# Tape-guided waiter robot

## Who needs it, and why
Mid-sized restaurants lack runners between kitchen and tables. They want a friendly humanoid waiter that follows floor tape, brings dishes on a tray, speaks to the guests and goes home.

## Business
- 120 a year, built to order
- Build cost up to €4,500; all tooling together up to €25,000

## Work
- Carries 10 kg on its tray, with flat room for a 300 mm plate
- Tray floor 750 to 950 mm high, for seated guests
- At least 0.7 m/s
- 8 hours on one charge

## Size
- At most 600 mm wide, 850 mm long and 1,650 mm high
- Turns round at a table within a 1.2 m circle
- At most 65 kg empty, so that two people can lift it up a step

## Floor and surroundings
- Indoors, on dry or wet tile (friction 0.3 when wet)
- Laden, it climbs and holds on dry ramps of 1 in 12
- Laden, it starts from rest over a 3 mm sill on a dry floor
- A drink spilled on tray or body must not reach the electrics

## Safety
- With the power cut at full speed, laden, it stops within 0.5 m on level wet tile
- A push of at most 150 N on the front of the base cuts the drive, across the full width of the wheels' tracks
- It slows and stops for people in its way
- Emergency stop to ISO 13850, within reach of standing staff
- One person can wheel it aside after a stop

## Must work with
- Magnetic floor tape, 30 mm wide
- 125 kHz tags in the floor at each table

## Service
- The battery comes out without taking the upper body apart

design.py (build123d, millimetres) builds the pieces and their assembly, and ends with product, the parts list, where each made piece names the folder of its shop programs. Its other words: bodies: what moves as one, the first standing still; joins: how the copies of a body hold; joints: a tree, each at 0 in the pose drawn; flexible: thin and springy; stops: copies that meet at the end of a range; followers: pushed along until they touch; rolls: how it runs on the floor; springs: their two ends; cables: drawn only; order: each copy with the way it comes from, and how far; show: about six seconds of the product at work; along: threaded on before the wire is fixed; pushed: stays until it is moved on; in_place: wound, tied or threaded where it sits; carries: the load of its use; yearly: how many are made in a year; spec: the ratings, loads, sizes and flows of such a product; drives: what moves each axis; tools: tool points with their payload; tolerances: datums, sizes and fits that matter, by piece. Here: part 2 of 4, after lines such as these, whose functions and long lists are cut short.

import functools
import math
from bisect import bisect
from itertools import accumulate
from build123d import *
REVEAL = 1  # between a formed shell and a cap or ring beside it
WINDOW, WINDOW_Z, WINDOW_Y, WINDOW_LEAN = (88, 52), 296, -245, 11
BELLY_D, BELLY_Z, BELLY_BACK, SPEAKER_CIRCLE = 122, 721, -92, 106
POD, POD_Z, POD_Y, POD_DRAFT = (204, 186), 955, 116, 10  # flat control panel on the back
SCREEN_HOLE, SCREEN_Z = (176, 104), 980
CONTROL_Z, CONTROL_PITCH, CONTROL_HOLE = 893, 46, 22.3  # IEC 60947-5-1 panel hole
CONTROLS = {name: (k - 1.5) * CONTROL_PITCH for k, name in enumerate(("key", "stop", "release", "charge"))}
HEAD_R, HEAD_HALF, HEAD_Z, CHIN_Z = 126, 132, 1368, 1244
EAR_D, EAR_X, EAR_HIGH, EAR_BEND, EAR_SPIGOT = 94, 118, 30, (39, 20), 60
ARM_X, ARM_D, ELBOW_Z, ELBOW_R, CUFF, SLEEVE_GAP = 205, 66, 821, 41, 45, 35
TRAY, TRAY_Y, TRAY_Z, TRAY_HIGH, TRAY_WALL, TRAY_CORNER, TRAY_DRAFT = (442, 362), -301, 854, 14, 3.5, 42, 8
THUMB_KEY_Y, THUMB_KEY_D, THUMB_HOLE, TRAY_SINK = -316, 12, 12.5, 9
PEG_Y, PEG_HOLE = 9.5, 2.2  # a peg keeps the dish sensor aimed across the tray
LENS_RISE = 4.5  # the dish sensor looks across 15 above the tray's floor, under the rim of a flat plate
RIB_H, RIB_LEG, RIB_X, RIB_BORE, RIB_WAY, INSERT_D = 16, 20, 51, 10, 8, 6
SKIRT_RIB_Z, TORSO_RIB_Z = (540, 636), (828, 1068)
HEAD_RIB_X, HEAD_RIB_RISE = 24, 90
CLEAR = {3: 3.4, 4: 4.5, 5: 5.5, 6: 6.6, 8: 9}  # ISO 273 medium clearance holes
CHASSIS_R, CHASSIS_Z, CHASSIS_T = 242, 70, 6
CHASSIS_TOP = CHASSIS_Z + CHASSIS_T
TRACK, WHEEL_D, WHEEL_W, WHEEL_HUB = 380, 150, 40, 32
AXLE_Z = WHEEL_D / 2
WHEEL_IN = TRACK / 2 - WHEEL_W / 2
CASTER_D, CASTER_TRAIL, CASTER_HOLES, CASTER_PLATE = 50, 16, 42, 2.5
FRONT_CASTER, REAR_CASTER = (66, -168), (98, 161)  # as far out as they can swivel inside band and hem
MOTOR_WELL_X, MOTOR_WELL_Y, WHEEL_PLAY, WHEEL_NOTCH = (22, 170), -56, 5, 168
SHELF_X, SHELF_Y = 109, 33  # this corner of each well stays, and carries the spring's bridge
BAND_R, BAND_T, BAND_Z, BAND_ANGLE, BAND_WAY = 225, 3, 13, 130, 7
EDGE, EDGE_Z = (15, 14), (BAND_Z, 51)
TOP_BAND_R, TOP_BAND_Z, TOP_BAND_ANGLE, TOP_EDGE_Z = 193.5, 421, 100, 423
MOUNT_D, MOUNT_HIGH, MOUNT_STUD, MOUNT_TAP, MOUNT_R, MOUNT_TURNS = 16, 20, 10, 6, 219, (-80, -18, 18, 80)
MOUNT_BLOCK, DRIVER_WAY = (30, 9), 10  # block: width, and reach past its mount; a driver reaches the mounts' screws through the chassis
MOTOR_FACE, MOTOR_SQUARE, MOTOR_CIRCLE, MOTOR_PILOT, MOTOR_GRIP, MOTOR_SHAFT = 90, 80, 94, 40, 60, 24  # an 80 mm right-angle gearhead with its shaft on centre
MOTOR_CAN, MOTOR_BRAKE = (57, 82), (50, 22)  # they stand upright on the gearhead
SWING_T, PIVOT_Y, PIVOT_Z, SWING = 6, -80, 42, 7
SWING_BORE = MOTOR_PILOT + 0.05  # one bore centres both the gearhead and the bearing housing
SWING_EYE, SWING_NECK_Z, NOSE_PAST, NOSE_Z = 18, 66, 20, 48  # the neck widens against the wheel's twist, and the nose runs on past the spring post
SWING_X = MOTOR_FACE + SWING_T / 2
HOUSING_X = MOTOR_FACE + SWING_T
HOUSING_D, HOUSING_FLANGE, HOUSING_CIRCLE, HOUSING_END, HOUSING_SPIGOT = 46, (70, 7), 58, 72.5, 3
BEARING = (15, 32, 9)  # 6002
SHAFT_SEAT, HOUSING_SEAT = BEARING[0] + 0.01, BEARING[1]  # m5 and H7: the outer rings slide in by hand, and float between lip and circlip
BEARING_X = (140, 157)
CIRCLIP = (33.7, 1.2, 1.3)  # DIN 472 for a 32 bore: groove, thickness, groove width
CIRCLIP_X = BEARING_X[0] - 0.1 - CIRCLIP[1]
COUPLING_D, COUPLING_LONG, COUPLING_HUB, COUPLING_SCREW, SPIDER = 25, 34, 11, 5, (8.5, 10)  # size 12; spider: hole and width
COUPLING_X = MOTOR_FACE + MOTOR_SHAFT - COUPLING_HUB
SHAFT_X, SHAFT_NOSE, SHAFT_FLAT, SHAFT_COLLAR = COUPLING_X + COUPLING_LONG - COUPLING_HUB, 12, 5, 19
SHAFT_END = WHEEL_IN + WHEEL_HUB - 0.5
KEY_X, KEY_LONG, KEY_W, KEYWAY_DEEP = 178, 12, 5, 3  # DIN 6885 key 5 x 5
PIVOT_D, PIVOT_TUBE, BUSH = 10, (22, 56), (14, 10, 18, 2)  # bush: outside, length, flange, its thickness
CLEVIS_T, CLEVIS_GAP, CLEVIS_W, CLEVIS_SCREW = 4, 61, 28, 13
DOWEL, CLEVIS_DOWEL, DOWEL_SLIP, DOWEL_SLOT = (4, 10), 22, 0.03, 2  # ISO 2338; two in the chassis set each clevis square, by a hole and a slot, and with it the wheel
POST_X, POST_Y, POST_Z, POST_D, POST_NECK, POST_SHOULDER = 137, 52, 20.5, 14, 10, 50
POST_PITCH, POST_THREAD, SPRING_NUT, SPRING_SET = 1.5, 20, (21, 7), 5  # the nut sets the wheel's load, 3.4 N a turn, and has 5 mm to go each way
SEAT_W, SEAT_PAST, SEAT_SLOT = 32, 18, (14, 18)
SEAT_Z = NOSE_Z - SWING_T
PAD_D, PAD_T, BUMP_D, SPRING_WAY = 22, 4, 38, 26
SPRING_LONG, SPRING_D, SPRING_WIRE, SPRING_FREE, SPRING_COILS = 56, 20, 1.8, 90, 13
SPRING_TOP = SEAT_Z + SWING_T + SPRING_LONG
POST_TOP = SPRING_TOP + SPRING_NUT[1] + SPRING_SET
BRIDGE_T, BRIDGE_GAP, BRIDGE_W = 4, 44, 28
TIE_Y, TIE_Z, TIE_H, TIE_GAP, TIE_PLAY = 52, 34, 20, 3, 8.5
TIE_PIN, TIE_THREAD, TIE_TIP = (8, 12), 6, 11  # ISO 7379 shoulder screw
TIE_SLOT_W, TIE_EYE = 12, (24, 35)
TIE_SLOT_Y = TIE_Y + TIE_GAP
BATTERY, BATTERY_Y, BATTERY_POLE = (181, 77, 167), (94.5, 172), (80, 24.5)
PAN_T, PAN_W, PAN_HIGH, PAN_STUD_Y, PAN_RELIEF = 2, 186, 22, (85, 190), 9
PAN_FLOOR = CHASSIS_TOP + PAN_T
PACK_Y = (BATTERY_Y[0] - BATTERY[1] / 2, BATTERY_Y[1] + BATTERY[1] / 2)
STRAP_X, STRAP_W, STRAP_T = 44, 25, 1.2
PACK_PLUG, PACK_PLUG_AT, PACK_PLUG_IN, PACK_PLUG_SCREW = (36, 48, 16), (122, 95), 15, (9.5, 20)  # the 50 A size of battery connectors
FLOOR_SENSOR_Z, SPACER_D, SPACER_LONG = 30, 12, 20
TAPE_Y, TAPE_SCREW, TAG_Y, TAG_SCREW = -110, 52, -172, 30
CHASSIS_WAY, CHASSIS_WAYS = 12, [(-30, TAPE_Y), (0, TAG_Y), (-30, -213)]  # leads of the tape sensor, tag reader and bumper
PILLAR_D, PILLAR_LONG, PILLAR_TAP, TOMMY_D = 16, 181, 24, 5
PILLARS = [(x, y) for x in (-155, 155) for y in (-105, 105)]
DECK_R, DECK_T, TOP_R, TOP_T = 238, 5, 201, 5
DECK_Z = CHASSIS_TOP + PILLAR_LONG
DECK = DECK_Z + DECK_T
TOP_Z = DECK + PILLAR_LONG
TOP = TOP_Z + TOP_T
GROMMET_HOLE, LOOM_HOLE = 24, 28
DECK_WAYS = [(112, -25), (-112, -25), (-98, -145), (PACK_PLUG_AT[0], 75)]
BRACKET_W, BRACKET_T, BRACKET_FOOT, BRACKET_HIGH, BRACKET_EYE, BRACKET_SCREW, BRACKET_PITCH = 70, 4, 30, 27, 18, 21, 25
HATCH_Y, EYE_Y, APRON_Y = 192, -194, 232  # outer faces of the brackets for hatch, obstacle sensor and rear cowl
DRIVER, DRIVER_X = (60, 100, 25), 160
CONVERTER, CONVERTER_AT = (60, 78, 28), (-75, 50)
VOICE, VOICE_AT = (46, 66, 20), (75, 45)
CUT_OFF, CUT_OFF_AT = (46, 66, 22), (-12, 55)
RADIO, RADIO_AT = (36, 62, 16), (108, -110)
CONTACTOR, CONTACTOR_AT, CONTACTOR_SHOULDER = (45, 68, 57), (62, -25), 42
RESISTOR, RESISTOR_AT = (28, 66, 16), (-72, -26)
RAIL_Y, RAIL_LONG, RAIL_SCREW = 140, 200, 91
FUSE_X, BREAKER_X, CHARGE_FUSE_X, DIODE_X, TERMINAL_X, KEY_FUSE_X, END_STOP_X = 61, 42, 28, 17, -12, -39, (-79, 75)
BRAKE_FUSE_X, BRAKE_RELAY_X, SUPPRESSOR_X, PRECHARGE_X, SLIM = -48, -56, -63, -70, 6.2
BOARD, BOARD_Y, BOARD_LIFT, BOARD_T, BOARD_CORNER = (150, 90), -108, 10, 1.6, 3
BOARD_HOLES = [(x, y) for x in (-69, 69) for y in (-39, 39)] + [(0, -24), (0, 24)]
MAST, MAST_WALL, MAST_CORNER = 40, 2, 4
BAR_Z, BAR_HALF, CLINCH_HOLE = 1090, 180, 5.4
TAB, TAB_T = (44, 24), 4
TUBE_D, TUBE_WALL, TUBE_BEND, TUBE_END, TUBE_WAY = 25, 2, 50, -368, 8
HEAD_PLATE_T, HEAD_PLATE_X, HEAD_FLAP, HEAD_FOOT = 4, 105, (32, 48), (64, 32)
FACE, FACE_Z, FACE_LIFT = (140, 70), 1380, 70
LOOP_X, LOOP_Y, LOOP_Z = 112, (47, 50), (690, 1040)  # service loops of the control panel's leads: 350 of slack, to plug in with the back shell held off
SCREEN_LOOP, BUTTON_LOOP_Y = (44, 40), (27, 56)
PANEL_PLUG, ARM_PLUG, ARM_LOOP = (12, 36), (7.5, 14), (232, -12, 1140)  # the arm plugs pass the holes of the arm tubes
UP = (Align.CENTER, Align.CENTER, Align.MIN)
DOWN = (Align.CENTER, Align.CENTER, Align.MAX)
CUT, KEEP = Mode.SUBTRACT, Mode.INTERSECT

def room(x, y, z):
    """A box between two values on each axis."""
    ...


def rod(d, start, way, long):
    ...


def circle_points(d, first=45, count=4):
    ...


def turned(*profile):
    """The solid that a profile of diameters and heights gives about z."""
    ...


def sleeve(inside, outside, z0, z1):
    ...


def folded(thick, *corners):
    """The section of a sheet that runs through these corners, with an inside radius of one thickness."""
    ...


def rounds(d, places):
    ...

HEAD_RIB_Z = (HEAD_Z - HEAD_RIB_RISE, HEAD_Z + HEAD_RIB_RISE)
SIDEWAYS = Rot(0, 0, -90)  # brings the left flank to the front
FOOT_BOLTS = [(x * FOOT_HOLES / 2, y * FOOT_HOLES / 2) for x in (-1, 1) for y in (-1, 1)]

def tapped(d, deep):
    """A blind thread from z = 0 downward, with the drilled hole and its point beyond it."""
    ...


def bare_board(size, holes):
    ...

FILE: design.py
def make_controller_board():
    return bare_board(BOARD, BOARD_HOLES)


# ================================================================ chassis and decks
CASTERS = [(side * x, y) for side in (-1, 1) for x, y in (FRONT_CASTER, REAR_CASTER)]
CASTER_SCREWS = [(x + u * CASTER_HOLES / 2, y + v * CASTER_HOLES / 2) for x, y in CASTERS for u in (-1, 1) for v in (-1, 1)]
CLEVIS_SCREWS = [(side * SWING_X + u * CLEVIS_SCREW, PIVOT_Y) for side in (1, -1) for u in (-1, 1)]
DOWELS = [(side * SWING_X + u * CLEVIS_DOWEL, PIVOT_Y) for side in (1, -1) for u in (-1, 1)]
MOUNTS = [(MOUNT_R * math.sin(math.radians(a)), -MOUNT_R * math.cos(math.radians(a))) for a in MOUNT_TURNS]
POSTS = [(POST_X, POST_Y), (-POST_X, POST_Y)]
SENSOR_SCREWS = [(-TAPE_SCREW, TAPE_Y), (TAPE_SCREW, TAPE_Y), (0, TAG_Y - TAG_SCREW), (0, TAG_Y + TAG_SCREW)]
CHASSIS_TAPS = {6: CASTER_SCREWS + CLEVIS_SCREWS, 4: SENSOR_SCREWS}


def make_chassis_plate():
    """The wheels' notches are open to the rim: a wheel slides off its shaft outward, and a drive unit drops out below."""
    with BuildPart() as p:
        with BuildSketch():
            Circle(CHASSIS_R)
            with BuildSketch(mode=CUT) as wells:
                for side in (-1, 1):
                    with Locations((side * sum(MOTOR_WELL_X) / 2, (PACK_Y[0] + MOTOR_WELL_Y) / 2)):
                        Rectangle(MOTOR_WELL_X[1] - MOTOR_WELL_X[0], PACK_Y[0] - MOTOR_WELL_Y)
                    with Locations((side * (SHELF_X + WHEEL_D / 2), SHELF_Y + WHEEL_D / 2)):
                        Rectangle(WHEEL_D, WHEEL_D, mode=CUT)
                    with Locations((side * (WHEEL_IN - WHEEL_PLAY + WHEEL_D / 2), 0)):
                        Rectangle(WHEEL_D, WHEEL_NOTCH)
                fillet(wells.vertices(), WHEEL_PLAY)
            with Locations(*[(x, PACK_Y[1] + 2.5) for x in (-STRAP_X, STRAP_X)]):
                RectangleRounded(STRAP_W + 6, 5, 2, mode=CUT)
            holes = [(CLEAR[8], PILLARS), (SPRING_WAY, POSTS), (CLEAR[4], [(0, y) for y in PAN_STUD_Y]), (CHASSIS_WAY, CHASSIS_WAYS), (DRIVER_WAY, MOUNTS),
                     (DOWEL[0], DOWELS)]
            for d, places in [*holes, *CHASSIS_TAPS.items()]:
                add(rounds(d, places), mode=CUT)
        extrude(amount=CHASSIS_T)
    return p.part


def arc_bar(r0, r1, high, angle):
    """A piece of a ring, centred on -y."""
    with BuildPart() as p:
        with BuildSketch(Plane.XZ.rotated((0, 0, -90 - angle / 2))):
            with Locations((r0, 0)):
                Rectangle(r1 - r0, high, align=Align.MIN)
        revolve(axis=Axis.Z, revolution_arc=angle)
    return p.part


BAND_WAY_Z = [z + EDGE[1] / 2 for z in EDGE_Z]


def make_bumper_band():
    with BuildPart() as p:
        add(arc_bar(BAND_R, BAND_R + BAND_T, CHASSIS_Z - BAND_Z, BAND_ANGLE))
        add([rod(BAND_WAY, (0, 0, z - BAND_Z), (*CHASSIS_WAYS[2], 0), 300) for z in BAND_WAY_Z], mode=CUT)
    return p.part


TOP_BAND_WAY_Z = TOP_EDGE_Z + EDGE[1] / 2


def make_top_band():
    """Welded under the top deck; it backs the safety edge behind the top of the bumper."""
    with BuildPart() as p:
        add(arc_bar(TOP_BAND_R, TOP_BAND_R + BAND_T, TOP_Z - TOP_BAND_Z, TOP_BAND_ANGLE))
        add(rod(BAND_WAY, (0, 0, TOP_BAND_WAY_Z - TOP_BAND_Z), (0, -1, 0), 300), mode=CUT)
    return p.part


PAN_RELIEFS = [(x, y - PACK_Y[0]) for x, y in CHASSIS_TAPS[6] if abs(x) < PAN_W / 2 and y > PACK_Y[0]]  # over the tips of screws from below


def make_battery_pan():
    """Lies along y from the front of the batteries."""
    wall, mid = PAN_W / 2 - PAN_T / 2 + PAN_T, PAN_T / 2
    with BuildPart() as p:
        with BuildSketch(Plane.XZ):
            add(folded(PAN_T, (-wall, PAN_HIGH), (-wall, mid), (wall, mid), (wall, PAN_HIGH)))
        extrude(amount=PACK_Y[0] - PACK_Y[1])
        add([rod(4, (0, y - PACK_Y[0], 0), (0, 0, 1), PAN_T) for y in PAN_STUD_Y], mode=CUT)
        add([rod(PAN_RELIEF, (x, y, 0), (0, 0, 1), PAN_T) for x, y in PAN_RELIEFS], mode=CUT)
    return p.part


def make_pillar():
    with BuildPart() as p:
        add(turned((0, 0), (PILLAR_D - 1, 0), (PILLAR_D, 0.5), (PILLAR_D, PILLAR_LONG - 0.5), (PILLAR_D - 1, PILLAR_LONG), (0, PILLAR_LONG)))
        with Locations(Location((0, 0, PILLAR_LONG)), Location((0, 0, 0), (180, 0, 0))):
            add(tapped(8, PILLAR_TAP), mode=CUT)
        add(rod(TOMMY_D, (-PILLAR_D, 0, PILLAR_LONG / 2), (1, 0, 0), 2 * PILLAR_D), mode=CUT)  # for a tommy bar
    return p.part


def module_screws(size, at):
    return [(at[0], at[1] + side * (size[1] / 2 - 4.5)) for side in (-1, 1)]


def bracket_screws(y):
    """The foot's screws of a bracket whose outer face lies at y; the foot points to the middle."""
    return [(x, y - math.copysign(BRACKET_SCREW, y)) for x in (-BRACKET_PITCH, BRACKET_PITCH)]


MODULES = [(DRIVER, (DRIVER_X, 0)), (DRIVER, (-DRIVER_X, 0)), (CONVERTER, CONVERTER_AT), (CUT_OFF, CUT_OFF_AT), (VOICE, VOICE_AT), (RADIO, RADIO_AT),
           (CONTACTOR, CONTACTOR_AT), (RESISTOR, RESISTOR_AT)]
MODULE_SCREWS = [at for module in MODULES for at in module_screws(*module)]
RAIL_SCREWS = [(-RAIL_SCREW, RAIL_Y), (RAIL_SCREW, RAIL_Y)]
BOARD_POSTS = [(x, BOARD_Y + y) for x, y in BOARD_HOLES]
SOCKET_SCREWS = [(PACK_PLUG_AT[0] + side * PACK_PLUG_SCREW[0], PACK_PLUG_AT[1] + PACK_PLUG_SCREW[1]) for side in (-1, 1)]
DECK_BRACKET_SCREWS = bracket_screws(EYE_Y) + bracket_screws(APRON_Y)
DECK_TAPS = {4: MODULE_SCREWS + RAIL_SCREWS + DECK_BRACKET_SCREWS, 3: BOARD_POSTS + SOCKET_SCREWS}
TOP_TAPS = {4: bracket_screws(HATCH_Y)}


def deck(radius, thick, holes):
    with BuildPart() as p:
        with BuildSketch():
            Circle(radius)
            for d, places in holes.items():
                add(rounds(d, places), mode=CUT)
        extrude(amount=thick)
    return p.part


def make_middle_deck():
    return deck(DECK_R, DECK_T, {CLEAR[8]: PILLARS, CLEAR[5]: MOUNTS, GROMMET_HOLE: DECK_WAYS, **DECK_TAPS})


def make_top_deck():
    return deck(TOP_R, TOP_T, {CLEAR[8]: PILLARS + FOOT_BOLTS, LOOM_HOLE: [(0, 0)], **TOP_TAPS})


BRACKET_TAPS = (-BRACKET_PITCH, BRACKET_PITCH)


def make_deck_bracket():
    """The outer face of its leg is y = 0, and its foot points to +y."""
    mid = BRACKET_T / 2
    with BuildPart() as p:
        with BuildSketch(Plane.YZ):
            add(folded(BRACKET_T, (mid, BRACKET_HIGH), (mid, mid), (BRACKET_FOOT, mid)))
        extrude(amount=BRACKET_W / 2, both=True)
        add([rod(4, (x, 0, BRACKET_EYE), (0, 1, 0), BRACKET_T) for x in BRACKET_TAPS], mode=CUT)
        add([rod(CLEAR[4], (x, BRACKET_SCREW, 0), (0, 0, 1), BRACKET_T) for x in BRACKET_TAPS], mode=CUT)
    return p.part


def make_sensor_spacer():
    return sleeve(CLEAR[4], SPACER_D, 0, SPACER_LONG)


# ================================================================ drive units; round pieces have their axis on z, pointing outward
SWING_TAPS = circle_points(MOTOR_CIRCLE) + circle_points(HOUSING_CIRCLE, 0)
PIVOT_AT = (PIVOT_Y, PIVOT_Z - AXLE_Z)


def make_swing_arm(bore=SWING_BORE):
    """Flat, about the wheel's axle: its x is the robot's y, and its y points up."""
    half, (px, py), eye = MOTOR_SQUARE / 2 + 4, PIVOT_AT, SWING_EYE
    tip, nose, neck = POST_Y + NOSE_PAST, NOSE_Z - AXLE_Z, SWING_NECK_Z - AXLE_Z
    with BuildPart() as p:
        with BuildSketch() as s:
            Polygon((px, py + eye), (px, py - eye), (tip, py - eye), (tip, nose), (half, nose), (half, half), (-half, half), (-half, neck), align=None)
            fillet([v for v in s.vertices() if v.X > px + 1], 6)
            with Locations(PIVOT_AT):
                Circle(eye)
                Circle(PIVOT_TUBE[0] / 2 + 0.15, mode=CUT)
            Circle(bore / 2, mode=CUT)
            add(rounds(5, SWING_TAPS), mode=CUT)
        extrude(amount=SWING_T)
    return p.part


def make_pivot_tube():
    d, long = PIVOT_TUBE
    return turned((BUSH[0] + 1, 0), (d - 1, 0), (d, 0.5), (d, long - 0.5), (d - 1, long), (BUSH[0] + 1, long), (BUSH[0], long - 0.5), (BUSH[0], 0.5))


def make_spring_seat():
    with BuildPart() as p:
        with BuildSketch() as s:
            Rectangle(POST_X + SEAT_PAST - HOUSING_X, SEAT_W, align=(Align.MIN, Align.CENTER))
            fillet(s.vertices().group_by(Axis.X)[-1], 6)
            with Locations((POST_X - HOUSING_X, 0)):
                SlotOverall(SEAT_SLOT[1], SEAT_SLOT[0], rotation=90, mode=CUT)
        extrude(amount=SWING_T)
    return p.part


def make_tie_bar():
    """Flat, about its pin; its square end is welded to the swing arm."""
    with BuildPart() as p:
        with BuildSketch():
            Rectangle(MOTOR_FACE, TIE_H, align=(Align.MIN, Align.CENTER))
            Circle(TIE_H / 2)
            Circle(TIE_THREAD / 2, mode=CUT)
        extrude(amount=SWING_T)
    return p.part


def make_slotted_tie_bar():
    with BuildPart() as p:
        with BuildSketch() as s:
            Rectangle(MOTOR_FACE, TIE_H, align=(Align.MIN, Align.CENTER))
            Rectangle(*TIE_EYE)
            fillet([v for v in s.vertices() if v.X < MOTOR_FACE - 1], 3)
            RectangleRounded(TIE_SLOT_W, TIE_PIN[0] + 2 * TIE_PLAY, 3, mode=CUT)
        extrude(amount=SWING_T)
    return p.part


BRIDGE_HIGH = POST_TOP + BRIDGE_T - CHASSIS_TOP


def make_spring_bridge():
    """Lies on its back. It is welded over the spring's hole in the chassis; the post hangs from it, and the spring bears under the post's nut."""
    leg, mid = (BRIDGE_GAP + BRIDGE_T) / 2, BRIDGE_T / 2
    with BuildPart() as p:
        with BuildSketch(Plane.XZ):
            add(folded(BRIDGE_T, (-leg, BRIDGE_HIGH), (-leg, mid), (leg, mid), (leg, BRIDGE_HIGH)))
        extrude(amount=BRIDGE_W / 2, both=True)
        add(rod(CLEAR[6], (0, 0, 0), (0, 0, 1), BRIDGE_T), mode=CUT)
    return p.part


CLEVIS_EYE = CHASSIS_Z - PIVOT_Z
CLEVIS_HIGH = CLEVIS_EYE + 15
CLEVIS_HALF = CLEVIS_GAP / 2 + CLEVIS_T


def make_clevis():
    leg, mid = CLEVIS_HALF - CLEVIS_T / 2, CLEVIS_T / 2
    with BuildPart() as p:
        with BuildSketch(Plane.XZ):
            add(folded(CLEVIS_T, (-leg, CLEVIS_HIGH), (-leg, mid), (leg, mid), (leg, CLEVIS_HIGH)))
        extrude(amount=CLEVIS_W / 2, both=True)
        add(rod(PIVOT_D, (-CLEVIS_HALF, 0, CLEVIS_EYE), (1, 0, 0), 2 * CLEVIS_HALF), mode=CUT)
        add([rod(CLEAR[6], (x, 0, 0), (0, 0, 1), CLEVIS_T) for x in (-CLEVIS_SCREW, CLEVIS_SCREW)], mode=CUT)
        with BuildSketch():
            add(rounds(DOWEL[0] + DOWEL_SLIP, [(-CLEVIS_DOWEL, 0)]))
            with Locations((CLEVIS_DOWEL, 0)):
                SlotCenterToCenter(DOWEL_SLOT, DOWEL[0] + DOWEL_SLIP)
        extrude(amount=CLEVIS_T, mode=CUT)
    return p.part


PIN_D, PIN_GROOVE, PIN_LONG = PIVOT_D - 0.05, 2 * CLEVIS_HALF + 1, 2 * CLEVIS_HALF + 5
PIN_HEAD, PIN_GROOVE_SIZE = (14, 3), (8, 1.1)  # groove for a DIN 6799 clip, size 8


def make_pivot_pin():
    (head, high), (groove, wide) = PIN_HEAD, PIN_GROOVE_SIZE
    return turned((0, high), (head - 1, high), (head, high - 0.5), (head, 0), (PIN_D, 0), (PIN_D, -PIN_GROOVE), (groove, -PIN_GROOVE), (groove, -PIN_GROOVE - wide),
                  (PIN_D, -PIN_GROOVE - wide), (PIN_D, 0.8 - PIN_LONG), (PIN_D - 1.6, -PIN_LONG), (0, -PIN_LONG))


POST_LONG, POST_TAP = POST_TOP - POST_Z, 16


def make_spring_post():
    """Guides the spring, and is threaded at the top for its nut; the washer and pad at its foot end the swing arm's droop."""
    with BuildPart() as p:
        add(turned((0, 0), (POST_NECK - 0.6, 0), (POST_NECK, 0.3), (POST_NECK, POST_SHOULDER), (POST_D, POST_SHOULDER), (POST_D, POST_LONG - 1),
                   (POST_D - 2, POST_LONG), (0, POST_LONG)))
        with Locations(Location((0, 0, POST_LONG)), Location((0, 0, 0), (180, 0, 0))):
            add(tapped(6, POST_TAP), mode=CUT)
    return p.part


def make_suspension_spring():  # 1.36 N/mm, 46 N as fitted: with the unit's own weight 122 N on the wheel, and 3.7 N more or less for each mm
    return sleeve(SPRING_D - 2 * SPRING_WIRE, SPRING_D, 0, SPRING_LONG)


def make_stop_pad():
    return sleeve(POST_NECK + 0.2, PAD_D, 0, PAD_T)


def make_bump_pad():
    """Under the chassis, round the spring; it ends the swing arm's rise."""
    return sleeve(SPRING_WAY, BUMP_D, 0, PAD_T)


HOUSING_GROOVE = CIRCLIP_X - HOUSING_X - (CIRCLIP[2] - CIRCLIP[1])
HOUSING_LIP = BEARING_X[1] + BEARING[2] + 0.1 - HOUSING_X
HOUSING_MOUTH, HOUSING_RELIEF, HOUSING_EXIT, KEY_WAY_D = 32.6, 31, 27, 7
KEY_WAYS = [COUPLING_X + u - HOUSING_X for u in (COUPLING_SCREW, COUPLING_LONG - COUPLING_SCREW)]  # a hex key reaches the coupling's screws through these


def make_bearing_housing():
    (flange, thick), bore, groove = HOUSING_FLANGE, HOUSING_SEAT, HOUSING_GROOVE
    with BuildPart() as p:
        add(turned((HOUSING_MOUTH + 1, -HOUSING_SPIGOT), (MOTOR_PILOT - 1, -HOUSING_SPIGOT), (MOTOR_PILOT, 0.5 - HOUSING_SPIGOT), (MOTOR_PILOT, 0), (flange, 0), (flange, thick),
                   (HOUSING_D, thick), (HOUSING_D, HOUSING_END - 1), (HOUSING_D - 2, HOUSING_END), (HOUSING_EXIT, HOUSING_END), (HOUSING_EXIT, HOUSING_LIP),
                   (bore, HOUSING_LIP), (bore, groove + CIRCLIP[2]), (CIRCLIP[0], groove + CIRCLIP[2]), (CIRCLIP[0], groove), (bore, groove),
                   (bore, HOUSING_RELIEF + 1), (HOUSING_MOUTH, HOUSING_RELIEF), (HOUSING_MOUTH, 0.5 - HOUSING_SPIGOT)))
        add([rod(CLEAR[5], (x, y, 0), (0, 0, 1), thick) for x, y in circle_points(HOUSING_CIRCLE, 0)], mode=CUT)
        add([rod(KEY_WAY_D, (0, 0, z), (1, 1, 0), HOUSING_D) for z in KEY_WAYS], mode=CUT)
    return p.part


SHAFT_LONG, SHAFT_TAP = SHAFT_END - SHAFT_X, 12
SHAFT_STEPS = [x - SHAFT_X for x in (COUPLING_X + COUPLING_LONG, BEARING_X[0] + BEARING[2], BEARING_X[1])]
FLAT_LONG = SHAFT_STEPS[0]


def make_wheel_shaft():
    d, (nose, near, far) = SHAFT_SEAT, SHAFT_STEPS
    with BuildPart() as p:
        add(turned((0, 0), (SHAFT_NOSE - 1, 0), (SHAFT_NOSE, 0.5), (SHAFT_NOSE, nose + 1), (d - 1, nose + 1), (d, nose + 1.5), (d, near), (SHAFT_COLLAR, near),
                   (SHAFT_COLLAR, far), (d, far), (d, SHAFT_LONG - 0.5), (d - 1, SHAFT_LONG), (0, SHAFT_LONG)))
        with Locations((0, 0, SHAFT_LONG)):
            add(tapped(6, SHAFT_TAP), mode=CUT)
        add(room((-10, 10), (SHAFT_FLAT, 10), (0, FLAT_LONG)), mode=CUT)
        with Locations((0, 0, -SHAFT_X)):
            add(make_key(), mode=CUT)
    return p.part


WHEEL_SPACER_LONG = WHEEL_IN - BEARING_X[1] - BEARING[2]


def make_wheel_spacer():
    return sleeve(BEARING[0] + 0.1, SHAFT_COLLAR, 0, WHEEL_SPACER_LONG)


# ================================================================ bought parts
def make_key():
    with BuildPart() as p:
        with BuildSketch(Plane.XZ.offset(KEYWAY_DEEP - BEARING[0] / 2)):
            with Locations((0, KEY_X)):
                SlotOverall(KEY_LONG, KEY_W, rotation=90)
        extrude(amount=-KEY_W)
    return p.part


def make_gear_motor():
    """Its mounting face is z = 0; motor and brake stand along x."""
    with BuildPart() as p:
        with BuildSketch():
            RectangleRounded(MOTOR_SQUARE, MOTOR_SQUARE, 7)
            add(rounds(CLEAR[5], circle_points(MOTOR_CIRCLE)), mode=CUT)
        extrude(amount=-MOTOR_GRIP)
        (can, long), (brake, high) = MOTOR_CAN, MOTOR_BRAKE
        with Locations(Plane((MOTOR_SQUARE / 2, 0, -MOTOR_GRIP / 2), z_dir=(1, 0, 0))):
            add(turned((0, 0), (can, 0), (can, long), (brake, long), (brake, long + high - 2), (brake - 4, long + high), (0, long + high)))
        Cylinder(MOTOR_PILOT / 2, 2, align=UP)
        add(rod(10.06, (0, 0, 2), (0, 0, -1), 28), mode=CUT)
        add(rod(16.4, (0, 0, -10.9), (0, 0, -1), 4.2), mode=CUT)
    return p.part


def make_gear_motor_shaft():
    with BuildPart() as p:
        add(turned((0, -25), (10, -25), (10, -15), (16, -15), (16, -11), (10, -11), (10, MOTOR_SHAFT - 0.5), (9, MOTOR_SHAFT), (0, MOTOR_SHAFT)))
        add(room((-6, 6), (4, 6), (5, MOTOR_SHAFT)), mode=CUT)
    return p.part


def make_coupling():
    """Two hubs with D-bores; jaws and spider fill the room between them."""
    far, (hole, wide) = COUPLING_LONG - COUPLING_HUB, SPIDER
    with BuildPart() as p:
        add(turned((hole, 0), (COUPLING_D, 0), (COUPLING_D, COUPLING_HUB), (COUPLING_D - 1, COUPLING_HUB), (COUPLING_D - 1, far), (COUPLING_D, far),
                   (COUPLING_D, COUPLING_LONG), (hole, COUPLING_LONG)))
        for d, flat, z0, z1 in ((10, 4, 0, (COUPLING_LONG - wide) / 2), (SHAFT_NOSE, SHAFT_FLAT, (COUPLING_LONG + wide) / 2, COUPLING_LONG)):
            with BuildSketch(Plane.XY.offset(z0)):
                Circle(d / 2)
                with Locations((0, flat)):
                    Rectangle(d, d, align=(Align.CENTER, Align.MIN), mode=CUT)
            extrude(amount=z1 - z0, mode=CUT)
    return p.part


def make_bearing_inner():
    return turned((BEARING[0], 0), (20.4, 0), (20.4, BEARING[2]), (BEARING[0], BEARING[2]))


def make_bearing_outer():
    _, d, w = BEARING
    return turned((20.5, 0.3), (27, 0.3), (27, 0), (d, 0), (d, w), (27, w), (27, w - 0.3), (20.5, w - 0.3))


def make_circlip():
    with BuildPart() as p:
        with BuildSketch():
            Circle(CIRCLIP[0] / 2)
            Circle(13.8, mode=CUT)
            Rectangle(7, 20, align=(Align.CENTER, Align.MIN), mode=CUT)
        extrude(amount=CIRCLIP[1])
    return p.part


def make_e_clip(groove, outside, thick):
    with BuildPart() as p:
        with BuildSketch():
            Circle(outside / 2)
            Circle(groove / 2, mode=CUT)
            Rectangle(0.82 * groove, outside, align=(Align.CENTER, Align.MIN), mode=CUT)
        extrude(amount=thick)
    return p.part


def make_tie_pin():
    """Its shoulder bears at z = 0."""
    (d, long), head = TIE_PIN, (13, 5.5)
    with BuildPart() as p:
        add(turned((0, -TIE_TIP), (TIE_THREAD - 1, -TIE_TIP), (TIE_THREAD, 0.5 - TIE_TIP), (TIE_THREAD, 0), (d, 0), (d, long), (head[0], long), (head[0], long + head[1]),
                   (0, long + head[1])))
        with Locations((0, 0, long + head[1] - 3)):
            add(hexagon(4, 3), mode=CUT)
    return p.part


def make_dowel():
    d, long = DOWEL
    return turned((0, 0), (d - 0.8, 0), (d, 0.4), (d, long - 0.4), (d - 0.8, long), (0, long))


def make_drive_wheel():
    rim, bore = WHEEL_D - 30, SHAFT_SEAT + 0.02
    with BuildPart() as p:
        add(turned((bore, 0), (36, 0), (40, 12), (rim - 10, 12), (rim - 8, 0), (WHEEL_D, 0), (WHEEL_D, WHEEL_W), (rim - 8, WHEEL_W), (rim - 10, 22), (40, 22),
                   (36, WHEEL_HUB), (bore, WHEEL_HUB)))
        fillet([e for e in p.edges().filter_by(GeomType.CIRCLE) if e.radius > WHEEL_D / 2 - 1], 6)
        add([rod(22, (x, y, 0), (0, 0, 1), WHEEL_W) for x, y in circle_points(76, 0, 6)], mode=CUT)
        add(room((-KEY_W / 2, KEY_W / 2), (0, BEARING[0] / 2 + 2.3), (0, WHEEL_W)), mode=CUT)
    return p.part


def make_pivot_bush():
    seat, long, flange, thick = BUSH
    d = seat + 0.04  # r7
    return turned((PIVOT_D, -long), (d - 0.6, -long), (d, 0.5 - long), (d, 0), (flange, 0), (flange, thick), (PIVOT_D, thick))


def make_caster_plate():
    """The caster's mounting face is z = 0."""
    with BuildPart() as p:
        with BuildSketch():
            RectangleRounded(54, 54, 6)
            with GridLocations(CASTER_HOLES, CASTER_HOLES, 2, 2):
                Circle(CLEAR[6] / 2, mode=CUT)
        extrude(amount=-CASTER_PLATE)
        add(turned((0, -CASTER_PLATE), (34, -CASTER_PLATE), (34, -9), (10, -9), (10, -13.2), (20, -13.2), (20, -15), (0, -15)))
    return p.part


CASTER_AXLE = CASTER_D / 2 - CHASSIS_Z


def make_caster_fork():
    with BuildPart() as p:
        add(turned((10.1, -9.1), (36, -9.1), (36, -13.1), (10.1, -13.1)))
        for x in (-13.5, 11.5):
            with BuildSketch(Plane.YZ.offset(x)):
                Polygon((-11, -13), (CASTER_TRAIL - 6, CASTER_AXLE - 4), (CASTER_TRAIL + 7, CASTER_AXLE), (11, -13), align=None)
                with Locations((CASTER_TRAIL, CASTER_AXLE)):
                    Circle(8)
            extrude(amount=2)
        add(rod(6, (-15, CASTER_TRAIL, CASTER_AXLE), (1, 0, 0), 30))
    return p.part


def make_caster_wheel():
    return turned((6.1, -11.3), (14, -11.3), (14, -7), (34, -7), (36, -10), (CASTER_D - 6, -10), (CASTER_D, -6), (CASTER_D, 6), (CASTER_D - 6, 10), (36, 10),
                  (34, 7), (14, 7), (14, 11.3), (6.1, 11.3))


def safety_edge(band, angle):
    with BuildPart() as p:
        add(arc_bar(band + BAND_T, band + BAND_T + EDGE[0], EDGE[1], angle))
        fillet([e for e in p.edges().filter_by(GeomType.CIRCLE) if e.radius > band + 10], 5)
    return p.part


def make_tube_plug():
    bore = TUBE_D - 2 * TUBE_WALL + 0.04  # the grip of its ribs
    return turned((0, -8), (bore - 1, -8), (bore, -7), (bore, 0), (TUBE_D, 0), (TUBE_D, 1.5), (TUBE_D - 3, 3), (0, 3))


def make_rubber_mount():
    return turned((0, MOUNT_TAP), (5, MOUNT_TAP), (5, 0), (MOUNT_D, 0), (MOUNT_D, MOUNT_HIGH), (5, MOUNT_HIGH), (5, MOUNT_HIGH + MOUNT_STUD), (0, MOUNT_HIGH + MOUNT_STUD))


POLE_D, POLE_HIGH, POLE_Z = 12, 8, BATTERY[2] - 9

def make_battery():
    with BuildPart() as p:
        with BuildSketch():
            RectangleRounded(BATTERY[0], BATTERY[1], 4)
        extrude(amount=BATTERY[2])
        for side in (-1, 1):
            x, y = side * BATTERY_POLE[0], BATTERY_POLE[1]
            add(room((x - 14, x + 14), (y - 14, y + 16), (POLE_Z - POLE_HIGH / 2, BATTERY[2])), mode=CUT)
            add(rod(POLE_D, (x, y, POLE_Z - POLE_HIGH / 2), (0, 0, 1), POLE_HIGH))
    return p.part


def make_pole_boot():
    """Stretched over a pole and its lug; the lead leaves along x."""
    foot = (0, 0, -POLE_HIGH / 2)
    with BuildPart() as p:
        add(rod(POLE_D + 8, foot, (0, 0, 1), POLE_HIGH + 5))
        fillet(p.edges().sort_by(Axis.Z)[-1], 3)
        add(rod(7, (0, 0, 0), (1, 0, 0), 16))
        add([rod(POLE_D - 0.4, foot, (0, 0, 1), POLE_HIGH), rod(4.4, (0, 0, 0), (1, 0, 0), 16)], mode=CUT)
    return p.part


def make_pack_fuse():
    """An in-line holder with its cap; the lead runs along y."""
    with BuildPart() as p:
        Box(14, 36, 12)
        Box(12, 28, 26, align=DOWN)
        add(rod(4.2, (0, -18, 0), (0, 1, 0), 36), mode=CUT)
    return p.part


def pack_plug_tongue(wall):
    wide, long, high = PACK_PLUG
    return room((wall - wide / 2, wide / 2 - wall), (long - PACK_PLUG_IN, long), (wall - high, -wall))


def make_battery_socket():
    """Its mounting face is z = 0, and its mouth looks along y."""
    wide, long, high = PACK_PLUG
    with BuildPart() as p:
        add(room((-wide / 2, wide / 2), (0, long), (-high, 0)))
        add(pack_plug_tongue(3), mode=CUT)
        add([rod(CLEAR[3], (side * PACK_PLUG_SCREW[0], PACK_PLUG_SCREW[1], 0), (0, 0, -1), high) for side in (-1, 1)], mode=CUT)
    return p.part


PACK_PLUG_END = 2 * PACK_PLUG[1] - PACK_PLUG_IN


def make_battery_plug():
    wide, long, high = PACK_PLUG
    with BuildPart() as p:
        add(room((-wide / 2, wide / 2), (long, PACK_PLUG_END), (1 - high, -1)))
        add(pack_plug_tongue(2.98))  # the grip of its spring contacts
    return p.part


def lead_plug(size, bore):
    """A keyed plug in its socket, in the run of a lead."""
    d, half = size[0], size[1] / 2
    return turned((bore, -half), (d - 1.5, -half), (d, 3 - half), (d, half - 3), (d - 1.5, half), (bore, half))


def make_battery_strap():
    size = (PACK_Y[1] - PACK_Y[0], PAN_FLOOR + BATTERY[2] - CHASSIS_Z)
    with BuildPart() as p:
        with BuildSketch(Plane.YZ):
            with Locations((sum(PACK_Y) / 2, CHASSIS_Z + size[1] / 2)):
                RectangleRounded(size[0] + 2 * STRAP_T, size[1] + 2 * STRAP_T, STRAP_T)
                Rectangle(*size, mode=CUT)
        extrude(amount=STRAP_W / 2, both=True)
    return p.part


def floor_sensor(size, screw):
    with BuildPart() as p:
        with BuildSketch():
            RectangleRounded(*size, 4)
        extrude(amount=CHASSIS_Z - SPACER_LONG - FLOOR_SENSOR_Z)
        add([rod(d, (x, 0, 0), (0, 0, 1), deep) for x in (-screw, screw) for d, deep in ((CLEAR[4], 30), (8.5, 6))], mode=CUT)
    return p.part


def make_tape_sensor():
    return floor_sensor((160, 24), TAPE_SCREW)


def make_tag_reader():
    return floor_sensor((80, 40), TAG_SCREW)


EYE = (66, 34, 50)


def make_obstacle_sensor():
    """Its back is y = 0, and its screws lie at z = 0."""
    with BuildPart() as p:
        add(room((-EYE[0] / 2, EYE[0] / 2), (-EYE[1], 0), (-12, EYE[2] - 12)))
        fillet(p.edges().filter_by(Axis.Y), 4)
        add([rod(18, (x, -EYE[1], WINDOW_Z - DECK - BRACKET_EYE), (0, -1, 0), 2) for x in (-12, 12)])
        add([rod(CLEAR[4], (x, 0, 0), (0, -1, 0), EYE[1]) for x in (-BRACKET_PITCH, BRACKET_PITCH)], mode=CUT)
    return p.part


def module(size):
    """A flanged electronic unit with a terminal strip along its top."""
    w, long, high = size
    with BuildPart() as p:
        with BuildSketch():
            RectangleRounded(w, long, 3)
            add(rounds(CLEAR[4], module_screws(size, (0, 0))), mode=CUT)
        extrude(amount=2)
        Box(w, long - 20, high - 6, align=UP)
        Box(12, long - 24, high, align=UP)
        for x in range(12, int(w / 2), 5):
            with Locations((-x, 0, 0), (x, 0, 0)):
                Box(1.5, long - 20, high - 2, align=UP)
    return p.part


def flanged(size, *blocks):
    """A unit on a foot with two screw holes; each block is a width, a length and a height."""
    with BuildPart() as p:
        with BuildSketch():
            RectangleRounded(*size[:2], 3)
            add(rounds(CLEAR[4], module_screws(size, (0, 0))), mode=CUT)
        extrude(amount=2)
        for block in blocks:
            Box(*block, align=UP)
    return p.part


def make_motor_contactor():
    """Its terminals are on the shoulders."""
    wide, long, high = CONTACTOR
    return flanged(CONTACTOR, (wide, long - 20, CONTACTOR_SHOULDER), (wide, 20, high))


def make_precharge_resistor():
    wide, long, high = RESISTOR
    return flanged(RESISTOR, (high, long - 20, high), (wide - 6, long - 20, 6))


def make_din_rail():  # IEC 60715, 35 x 7.5
    half = [(0, 0), (13.5, 0), (13.5, 6.5), (17.5, 6.5), (17.5, 7.5), (12.5, 7.5), (12.5, 1), (0, 1)]
    with BuildPart() as p:
        with BuildSketch(Plane.YZ):
            Polygon(*half[1:-1], *[(-y, z) for y, z in half[-2:0:-1]], align=None)
        extrude(amount=RAIL_LONG / 2, both=True)
        add([rod(CLEAR[4], (x, 0, 0), (0, 0, 1), 1) for x, _ in RAIL_SCREWS], mode=CUT)
    return p.part


RAIL_SHOULDER = 50


def rail_device(wide, crown, lever=False, long=80, shoulder=RAIL_SHOULDER):
    """A unit whose two springy legs snap under the lips of the rail; its terminals are on the shoulders."""
    with BuildPart() as p:
        add(room((-wide / 2, wide / 2), (-long / 2, long / 2), (3, shoulder)))
        add(room((-wide / 2, wide / 2), (-crown[0] / 2, crown[0] / 2), (shoulder, crown[1])))
        if lever:
            add(room((-5, 5), (2, 8), (crown[1], crown[1] + 8)))
        with BuildSketch(Plane.YZ):
            catch = [(17.8, 3), (16.9, 5.5), (16.9, 6.5), (17.5, 6.5), (17.5, 24), (16.5, 24), (16.5, 7.5)]
            Polygon(*catch, *[(-y, z) for y, z in catch[::-1]], align=None)
            with Locations((-19.5, 3), (19.5, 3)):
                Rectangle(1.4, 21, align=(Align.CENTER, Align.MIN))
        extrude(amount=wide, both=True, mode=CUT)
    return p.part


def make_speaker():
    """The front of its frame is z = 0."""
    with BuildPart() as p:
        add(turned((92, 0), (BELLY_D - 4, 0), (BELLY_D - 4, -1.5), (94, -1.5), (56, -24), (60, -24), (60, -40), (0, -40), (0, -16), (26, -20)))
        add([rod(4, (x, y, 0), (0, 0, -1), 2) for x, y in circle_points(SPEAKER_CIRCLE)], mode=CUT)
    return p.part


SCREEN_DEEP = 32


def make_touch_screen():
    """Panel parts have the panel's face at z = 0. The screen sticks to it by the gasket behind its bezel."""
    with BuildPart() as p:
        with BuildSketch():
            RectangleRounded(SCREEN_HOLE[0] + 12, SCREEN_HOLE[1] + 12, 6)
        extrude(amount=4)
        with Locations((0, 0, 4)):
            Box(154, 86, 1.6, mode=CUT)
        with BuildSketch():
            RectangleRounded(SCREEN_HOLE[0] - 0.6, SCREEN_HOLE[1] - 0.6, 6)
        extrude(amount=-SCREEN_DEEP)
    return p.part


def make_stop_button():
    return turned((0, -45), (19, -45), (19, -16), (22, -16), (22, 0), (29, 0), (29, 8), (20, 10), (20, 16), (40, 16), (40, 23), (32, 28), (0, 30))


def make_brake_release_button():
    """Sunk in its collar, so that nothing that leans on it presses it."""
    return turned((0, -35), (19, -35), (19, -16), (22, -16), (22, 0), (29, 0), (29, 9), (24, 9), (24, 7), (0, 7))


def make_key_switch():
    with BuildPart() as p:
        add(turned((0, -40), (19, -40), (19, -16), (22, -16), (22, 0), (29, 0), (29, 6), (20, 9), (0, 9)))
        with BuildSketch(Plane.XZ):
            with Locations((0, 19)):
                Circle(9)
                Circle(2.5, mode=CUT)
            with Locations((0, 10)):
                Rectangle(8, 4)
        extrude(amount=1, both=True)
    return p.part


def make_charge_socket():
    """Its contacts are sleeves, deep in the insulator; the charger's plug has the pins."""
    with BuildPart() as p:
        add(turned((0, -26), (19, -26), (19, -16), (22, -16), (22, 0), (28, 0), (28, 3), (17, 3), (17, -10), (14, -10), (14, 2), (0, 2)))
        add([rod(2.5, (x, y, 2), (0, 0, -1), 12) for x, y in circle_points(8, 90, 3)], mode=CUT)
    return p.part


THUMB_NECK = 18


def make_return_button():
    return turned((0, -THUMB_NECK), (THUMB_KEY_D, -THUMB_NECK), (THUMB_KEY_D, 0), (19, 0), (19, 15), (14, 17), (10, 17), (10, 21), (0, 22))


def make_dish_sensor():
    with BuildPart() as p:
        Box(17, 22, 24, align=UP)
        fillet(p.edges().filter_by(Axis.Z), 2)
        Cylinder(THUMB_KEY_D / 2, THUMB_NECK, align=DOWN)
        add([rod(8, (8.5, 0, LENS_RISE), (1, 0, 0), 0.6), rod(PEG_HOLE - 0.2, (0, PEG_Y, 0), (0, 0, -1), 3)])
    return p.part


def make_call_pad():
    with BuildPart() as p:
        with BuildSketch():
            RectangleRounded(28, 160, 8)
        extrude(amount=10)
        fillet(p.faces().sort_by(Axis.Z)[-1].edges(), 3)
        for y in (-46, 26):
            with Locations((0, y, 10)):
                add(turned((11, -2), (15, -2), (15, 0), (11, 0)), mode=CUT)
                Cylinder(5.5, 1.5, align=UP)
    return p.part


def make_grommet(hole, panel):
    bore, lip = 0.75 * hole, hole + hole // 6
    return turned((bore, -2), (hole, -2), (lip, -0.6), (lip, 0), (hole, 0), (hole, panel), (lip, panel), (lip, panel + 0.6), (hole, panel + 2), (bore, panel + 2))


def hexagon(flats, high, bore=0):
    with BuildPart() as p:
        with BuildSketch():
            RegularPolygon(flats / 2, 6, major_radius=False)
            if bore:
                Circle(bore / 2, mode=CUT)
        extrude(amount=high)
    return p.part


def make_lock_nut(d):
    flats, body, high = {4: (7, 3.2, 5), 8: (13, 6.8, 9.2)}[d]
    with BuildPart() as p:
        add(hexagon(flats, body, d))
        add(turned((d, body), (0.94 * flats, body), (0.8 * flats, high), (d, high)))
    return p.part


def make_clinch_nut():
    return turned((4, -0.9), (CLINCH_HOLE, -0.9), (CLINCH_HOLE, 0), (7.9, 0), (7.9, 2), (4, 2))


def make_standoff(long):
    with BuildPart() as p:
        add(hexagon(5.5, long))
        Cylinder(1.5, 5, align=DOWN)
        add(rod(3, (0, 0, long), (0, 0, -1), 7), mode=CUT)
    return p.part


def make_screw(kind, d, long):
    """The origin is the face that bears on the work; the shank points to -z."""
    tip = [(0, -long), (0.8 * d, -long), (d, 0.1 * d - long)]
    head = {3: 5.5, 4: 7, 5: 8.5, 6: 10, 8: 13}.get(d)
    dome = {3: 5.7, 4: 7.6, 5: 9.5, 6: 10.5}.get(d, 0)
    profile, key, top = {
        "cap": lambda: ([(d, 0), (head, 0), (head, 0.9 * d), (0.9 * head, d), (0, d)], {3: 2.5, 8: 6}.get(d, d - 1), d),
        "button": lambda: ([(d, 0), (dome, 0), (dome, 0.08 * d), (0.8 * dome, 0.36 * d), (0.5 * dome, 0.55 * d), (0, 0.55 * d)], {3: 2, 4: 2.5}.get(d, d - 2), 0.55 * d),
        "sunk": lambda: ([(d, -0.62 * d), (2.24 * d, 0), (0, 0)], 2.5, 0),
        "grub": lambda: ([(d, 0), (0, 0)], d / 2, 0),
        "pan": lambda: ([(d, 0), (1.9 * d, 0), (1.9 * d, 0.45 * d), (1.3 * d, 0.8 * d), (0, 0.8 * d)], 2.5, 0.8 * d),
    }[kind]()
    with BuildPart() as p:
        add(turned(*tip, *profile))
        with Locations((0, 0, top - 0.4 * d)):
            add(hexagon(key, d), mode=CUT)
    return p.part


# ================================================================ places
SIDES = (1, -1)  # left, right
X, Y, Z = (1, 0, 0), (0, 1, 0), (0, 0, 1)
AHEAD, BELOW = (0, -1, 0), (0, 0, -1)
REAR = Rot(0, 0, 180)
BOTH, FLANKS = (Pos(), REAR), (Rot(0, 0, 90), Rot(0, 0, -90))
HEAD_OVER = Pos(0, 0, 2 * HEAD_Z) * Rot(0, 180, 0)
RIB_Z = SKIRT_RIB_Z + TORSO_RIB_Z
RIB_SPOTS = [(side * RIB_X, TAB_T / 2, z) for z in RIB_Z for side in SIDES] + [(side * HEAD_RIB_X, HEAD_PLATE_T / 2, z) for z in HEAD_RIB_Z for side in SIDES]
FACE_Y = -HEAD_PLATE_T / 2 - FACE_LIFT
BOARD_TOP = DECK + BOARD_LIFT + BOARD_T
POLES = [(side * BATTERY_POLE[0], y + way * BATTERY_POLE[1], PAN_FLOOR + POLE_Z) for y, way in zip(BATTERY_Y, (-1, 1)) for side in SIDES]  # far apart, at the pack's corners
PACK_FUSE_AT = (-BATTERY_POLE[0] - 36, sum(BATTERY_Y) / 2, PAN_FLOOR + POLE_Z)
PANEL_PLUGS = {**{name: (CONTROLS[name], LOOP_Y[1], CONTROL_Z + 55) for name in ("key", "charge")},
               **{name: (CONTROLS[name], BUTTON_LOOP_Y[1], CONTROL_Z - 35) for name in ("stop", "release")}, "screen": (*SCREEN_LOOP, SCREEN_Z + 15)}
SHOULDER_PLUG_AT, TRAY_PLUG_Z = (BAR_HALF + ARM_PLUG[1], ARM_LOOP[1], BAR_Z + MAST / 2), TRAY_Z + TRAY_HIGH - THUMB_NECK - ARM_PLUG[1] / 2
SCREWS = {  # kind, size and length
    "Caster screw": ("button", 6, 10), "Clevis screw": ("cap", 6, 10), "Post screw": ("button", 6, 16), "Wheel screw": ("cap", 6, 12), "Arm screw": ("cap", 6, 12),
    "Motor screw": ("cap", 5, 65), "Shell screw": ("cap", 5, 50), "Housing screw": ("cap", 5, 12), "Cowl screw": ("cap", 5, 10), "Collar screw": ("button", 5, 12),
    "Pillar screw": ("cap", 8, 25), "Mast bolt": ("cap", 8, 25), "Sensor screw": ("cap", 4, 40), "Deck screw": ("cap", 4, 8), "Cover screw": ("cap", 4, 10),
    "Carrier screw": ("button", 6, 10), "Tray screw": ("sunk", 4, 12), "Board screw": ("cap", 3, 6), "Speaker screw": ("pan", 3.5, 9.5), "Ear screw": ("pan", 3.5, 13),
    "Bracket screw": ("cap", 4, 10), "Socket screw": ("cap", 3, 20), "Collar set screw": ("grub", 6, 20)}


def facing(at, way, x=None):
    """A piece's z axis along this way."""
    return Location(Plane(at, x_dir=x, z_dir=way))


def on_axle(side, x, y=0, z=0):
    return Pos(side * x, y, AXLE_Z + z) * Rot(0, side * 90, 0)


def on_pivot(side, x, way=1):
    """x from the swing arm's middle, outward."""
    return Pos(side * (SWING_X + x), PIVOT_Y, PIVOT_Z) * Rot(0, side * way * 90, 0)


def on_panel(x, z, behind=0):
    return facing((x, POD_Y - behind, z), Y, (-1, 0, 0))


def copies(piece, places):
    return [place * piece for place in places]


def screws(name, *groups):
    """Each group: the way the heads point, and where they bear."""
    return copies(make_screw(*SCREWS[name]), [facing(at, way) for way, spots in groups for at in spots])


def level(points, z):
    return [(x, y, z) for x, y in points]


if __name__ == "__main__":
    bearing_places = [on_axle(s, x) for s in SIDES for x in BEARING_X]
    ear_places = [facing((s * (EAR_X + REVEAL), 0, HEAD_Z), (s, 0, 0), Y) for s in SIDES]
    arm_places = [Pos(s * ARM_X, 0, ELBOW_Z) for s in SIDES]
    panel_nut = hexagon(27, 5, 22)
    assembly = Compound(children=[
        Pos(0, 0, CHASSIS_Z) * make_chassis_plate(),  # Chassis plate-1
        Pos(0, 0, BAND_Z) * make_bumper_band(),  # Bumper band-1
        *copies(safety_edge(BAND_R, BAND_ANGLE), [Pos(0, 0, z) for z in EDGE_Z]),  # Bumper strip
        *copies(make_grommet(CHASSIS_WAY, CHASSIS_T), [Pos(x, y, CHASSIS_Z) for x, y in CHASSIS_WAYS]),  # Chassis grommet
        *copies(make_caster_plate(), [Pos(x, y, CHASSIS_Z) for x, y in CASTERS]),  # Caster plate
        *copies(make_caster_fork(), [Pos(x, y, CHASSIS_Z) for x, y in CASTERS]),  # Caster fork
        *copies(make_caster_wheel(), [facing((x, y + CASTER_TRAIL, CASTER_D / 2), X) for x, y in CASTERS]),  # Caster wheel
        *screws("Caster screw", (BELOW, level(CASTER_SCREWS, CHASSIS_Z - CASTER_PLATE))),  # Caster screw
        Pos(0, TAPE_Y, FLOOR_SENSOR_Z) * make_tape_sensor(),  # Tape sensor-1
        Pos(0, TAG_Y, FLOOR_SENSOR_Z) * SIDEWAYS * make_tag_reader(),  # Tag reader-1
        *copies(make_sensor_spacer(), [Pos(x, y, CHASSIS_Z - SPACER_LONG) for x, y in SENSOR_SCREWS]),  # Sensor spacer
        *screws("Sensor screw", (BELOW, level(SENSOR_SCREWS, FLOOR_SENSOR_Z + 6)),
                (AHEAD, [(s * BRACKET_PITCH, EYE_Y - EYE[1], DECK + BRACKET_EYE) for s in SIDES])),  # Sensor screw

        *copies(make_dowel(), [Pos(at) for at in level(DOWELS, CHASSIS_TOP - DOWEL[1])]),  # Clevis dowel
        *copies(make_clevis(), [facing((s * SWING_X, PIVOT_Y, CHASSIS_Z), BELOW, X) for s in SIDES]),  # Clevis
        *screws("Clevis screw", (BELOW, level(CLEVIS_SCREWS, CHASSIS_Z - CLEVIS_T))),  # Clevis screw
        *copies(make_pivot_pin(), [on_pivot(s, CLEVIS_HALF) for s in SIDES]),  # Pivot pin
        *copies(make_e_clip(PIN_GROOVE_SIZE[0], 16, 1), [on_pivot(s, CLEVIS_HALF - PIN_GROOVE - 1.05) * Rot(0, 0, s * 90) for s in SIDES]),  # Pivot clip
        *copies(make_swing_arm(), [facing((s * SWING_X - SWING_T / 2, 0, AXLE_Z), X, Y) for s in SIDES]),  # Swing arm
        *copies(make_pivot_tube(), [on_pivot(s, -PIVOT_TUBE[1] / 2) for s in SIDES]),  # Pivot tube
        *copies(make_pivot_bush(), [on_pivot(s, end * PIVOT_TUBE[1] / 2, end) for s in SIDES for end in SIDES]),  # Pivot bush
        *copies(make_spring_seat(), [Pos(s * HOUSING_X, POST_Y, SEAT_Z) * turn for s, turn in zip(SIDES, BOTH)]),  # Spring seat
        facing((0, TIE_Y, TIE_Z), AHEAD, X) * make_tie_bar(),  # Tie bar-1
        facing((0, TIE_SLOT_Y, TIE_Z), Y, (-1, 0, 0)) * make_slotted_tie_bar(),  # Slotted tie bar-1
        facing((0, TIE_Y, TIE_Z), Y, X) * make_tie_pin(),  # Tie pin-1
        *copies(make_spring_bridge(), [facing(at, BELOW, X) for at in level(POSTS, POST_TOP + BRIDGE_T)]),  # Spring bridge
        *copies(make_spring_post(), [Pos(at) for at in level(POSTS, POST_Z)]),  # Spring post
        *copies(hexagon(*SPRING_NUT, POST_D), [Pos(at) for at in level(POSTS, SPRING_TOP)]),  # Spring nut
        *copies(make_stop_pad(), [Pos(at) for at in level(POSTS, POST_Z)]),  # Stop pad
        *copies(make_bump_pad(), [Pos(at) for at in level(POSTS, CHASSIS_Z - PAD_T)]),  # Bump pad
        *copies(make_suspension_spring(), [Pos(at) for at in level(POSTS, SEAT_Z + SWING_T)]),  # Suspension spring
        *copies(sleeve(6.6, 22, 0, 2), [Pos(at) for at in level(POSTS, POST_Z - 2)] + [on_axle(s, WHEEL_IN + WHEEL_HUB) for s in SIDES]),  # Large washer
        *screws("Post screw", (Z, level(POSTS, POST_TOP + BRIDGE_T)), (BELOW, level(POSTS, POST_Z - 2))),  # Post screw
        *copies(make_gear_motor(), [facing((s * MOTOR_FACE, 0, AXLE_Z), (s, 0, 0), Z) for s in SIDES]),  # Gear motor
        *copies(make_gear_motor_shaft(), [on_axle(s, MOTOR_FACE) for s in SIDES]),  # Gear motor shaft
        *screws("Motor screw", *[((-s, 0, 0), [(s * (MOTOR_FACE - MOTOR_GRIP), y, AXLE_Z + z) for y, z in circle_points(MOTOR_CIRCLE)]) for s in SIDES]),  # Motor screw
        *copies(make_coupling(), [on_axle(s, COUPLING_X) for s in SIDES]),  # Jaw coupling
        *copies(make_bearing_housing(), [on_axle(s, HOUSING_X) * Rot(0, 0, 45 + s * 45) for s in SIDES]),  # Bearing housing
        *screws("Housing screw", *[((s, 0, 0), [(s * (HOUSING_X + HOUSING_FLANGE[1]), y, AXLE_Z + z) for y, z in circle_points(HOUSING_CIRCLE, 0)]) for s in SIDES]),  # Housing screw
        *copies(make_bearing_inner(), bearing_places),  # Bearing inner ring
        *copies(make_bearing_outer(), bearing_places),  # Bearing outer ring
        *copies(make_circlip(), [on_axle(s, CIRCLIP_X) for s in SIDES]),  # Circlip
        *copies(make_wheel_shaft(), [on_axle(s, SHAFT_X) for s in SIDES]),  # Wheel shaft
        *copies(make_key(), [on_axle(s, 0) for s in SIDES]),  # Wheel key
        *copies(make_wheel_spacer(), [on_axle(s, BEARING_X[1] + BEARING[2]) for s in SIDES]),  # Wheel spacer
        *copies(make_drive_wheel(), [on_axle(s, WHEEL_IN) for s in SIDES]),  # Drive wheel
        *screws("Wheel screw", *[((s, 0, 0), [(s * (WHEEL_IN + WHEEL_HUB + 2), 0, AXLE_Z)]) for s in SIDES]),  # Wheel screw

        Pos(0, PACK_Y[0], CHASSIS_TOP) * make_battery_pan(),  # Battery pan-1
        *copies(turned((0, 0), (4, 0), (4, 15), (0, 15)), [facing((0, y, PAN_FLOOR), BELOW) for y in PAN_STUD_Y]),  # Pan stud
        *copies(make_lock_nut(4), [facing((0, y, CHASSIS_Z), BELOW) for y in PAN_STUD_Y]),  # Pan nut
        *copies(make_battery(), [Pos(0, y, PAN_FLOOR) * turn for y, turn in zip(BATTERY_Y, BOTH[::-1])]),  # Battery
        *copies(make_pole_boot(), [facing(at, Z, (at[0], 0, 0)) for at in POLES]),  # Pole boot
        Pos(PACK_FUSE_AT) * make_pack_fuse(),  # Pack fuse-1
        Pos(*PACK_PLUG_AT, DECK_Z) * make_battery_socket(),  # Battery socket-1
        Pos(*PACK_PLUG_AT, DECK_Z) * make_battery_plug(),  # Battery plug-1
        *screws("Socket screw", (BELOW, level(SOCKET_SCREWS, DECK_Z - PACK_PLUG[2]))),  # Socket screw
        *copies(make_battery_strap(), [Pos(s * STRAP_X, 0, 0) for s in SIDES]),  # Battery strap
        *copies(make_pillar(), [Pos(x, y, z) for z in (CHASSIS_TOP, DECK) for x, y in PILLARS]),  # Pillar
        *screws("Pillar screw", (BELOW, level(PILLARS, CHASSIS_Z)), (Z, level(PILLARS, TOP))),  # Pillar screw
        *copies(turned((0, 0), (8, 0), (8, -40), (0, -40)), [Pos(x, y, DECK_Z + 22) for x, y in PILLARS]),  # Pillar stud
        Pos(0, 0, DECK_Z) * make_middle_deck(),  # Middle deck-1
        Pos(0, 0, TOP_Z) * make_top_deck(),  # Top deck-1
        Pos(0, 0, TOP_BAND_Z) * make_top_band(),  # Top band-1
        Pos(0, 0, TOP_EDGE_Z) * safety_edge(TOP_BAND_R, TOP_BAND_ANGLE),  # Top bumper strip-1
        *copies(make_grommet(GROMMET_HOLE, DECK_T), [Pos(x, y, DECK_Z) for x, y in DECK_WAYS]),  # Deck grommet
        Pos(0, 0, TOP_Z) * make_grommet(LOOM_HOLE, TOP_T),  # Loom grommet-1
        *copies(make_deck_bracket(), [Pos(0, EYE_Y, DECK), Pos(0, APRON_Y, DECK) * REAR, Pos(0, HATCH_Y, TOP_Z) * Rot(180, 0, 0)]),  # Deck bracket
        *screws("Bracket screw", (Z, level(DECK_BRACKET_SCREWS, DECK + BRACKET_T)), (BELOW, level(bracket_screws(HATCH_Y), TOP_Z - BRACKET_T))),  # Bracket screw
        Pos(0, EYE_Y, DECK + BRACKET_EYE) * make_obstacle_sensor(),  # Obstacle sensor-1
        *copies(module(DRIVER), [Pos(s * DRIVER_X, 0, DECK) for s in SIDES]),  # Motor driver
        Pos(*CONVERTER_AT, DECK) * module(CONVERTER),  # Converter-1
        Pos(*CUT_OFF_AT, DECK) * module(CUT_OFF),  # Battery cut-off-1
        Pos(*VOICE_AT, DECK) * module(VOICE),  # Voice module-1
        Pos(*RADIO_AT, DECK) * module(RADIO),  # Radio module-1
        Pos(0, RAIL_Y, DECK) * make_din_rail(),  # Mounting rail-1
        Pos(FUSE_X, RAIL_Y, DECK) * rail_device(18, (44, 64)),  # Fuse holder-1
        Pos(BREAKER_X, RAIL_Y, DECK) * rail_device(18, (44, 66), lever=True),  # Breaker-1
        *copies(rail_device(8, (36, 62)), [Pos(x, RAIL_Y, DECK) for x in (KEY_FUSE_X, CHARGE_FUSE_X)]),  # Branch fuse
        Pos(DIODE_X, RAIL_Y, DECK) * rail_device(12, (36, 60)),  # Charge diode-1
        Pos(TERMINAL_X, RAIL_Y, DECK) * rail_device(44, (16, 54)),  # Terminal block-1
        Pos(BRAKE_FUSE_X, RAIL_Y, DECK) * rail_device(8, (36, 62)),  # Brake fuse-1
        Pos(BRAKE_RELAY_X, RAIL_Y, DECK) * rail_device(SLIM, (30, 76)),  # Brake relay-1
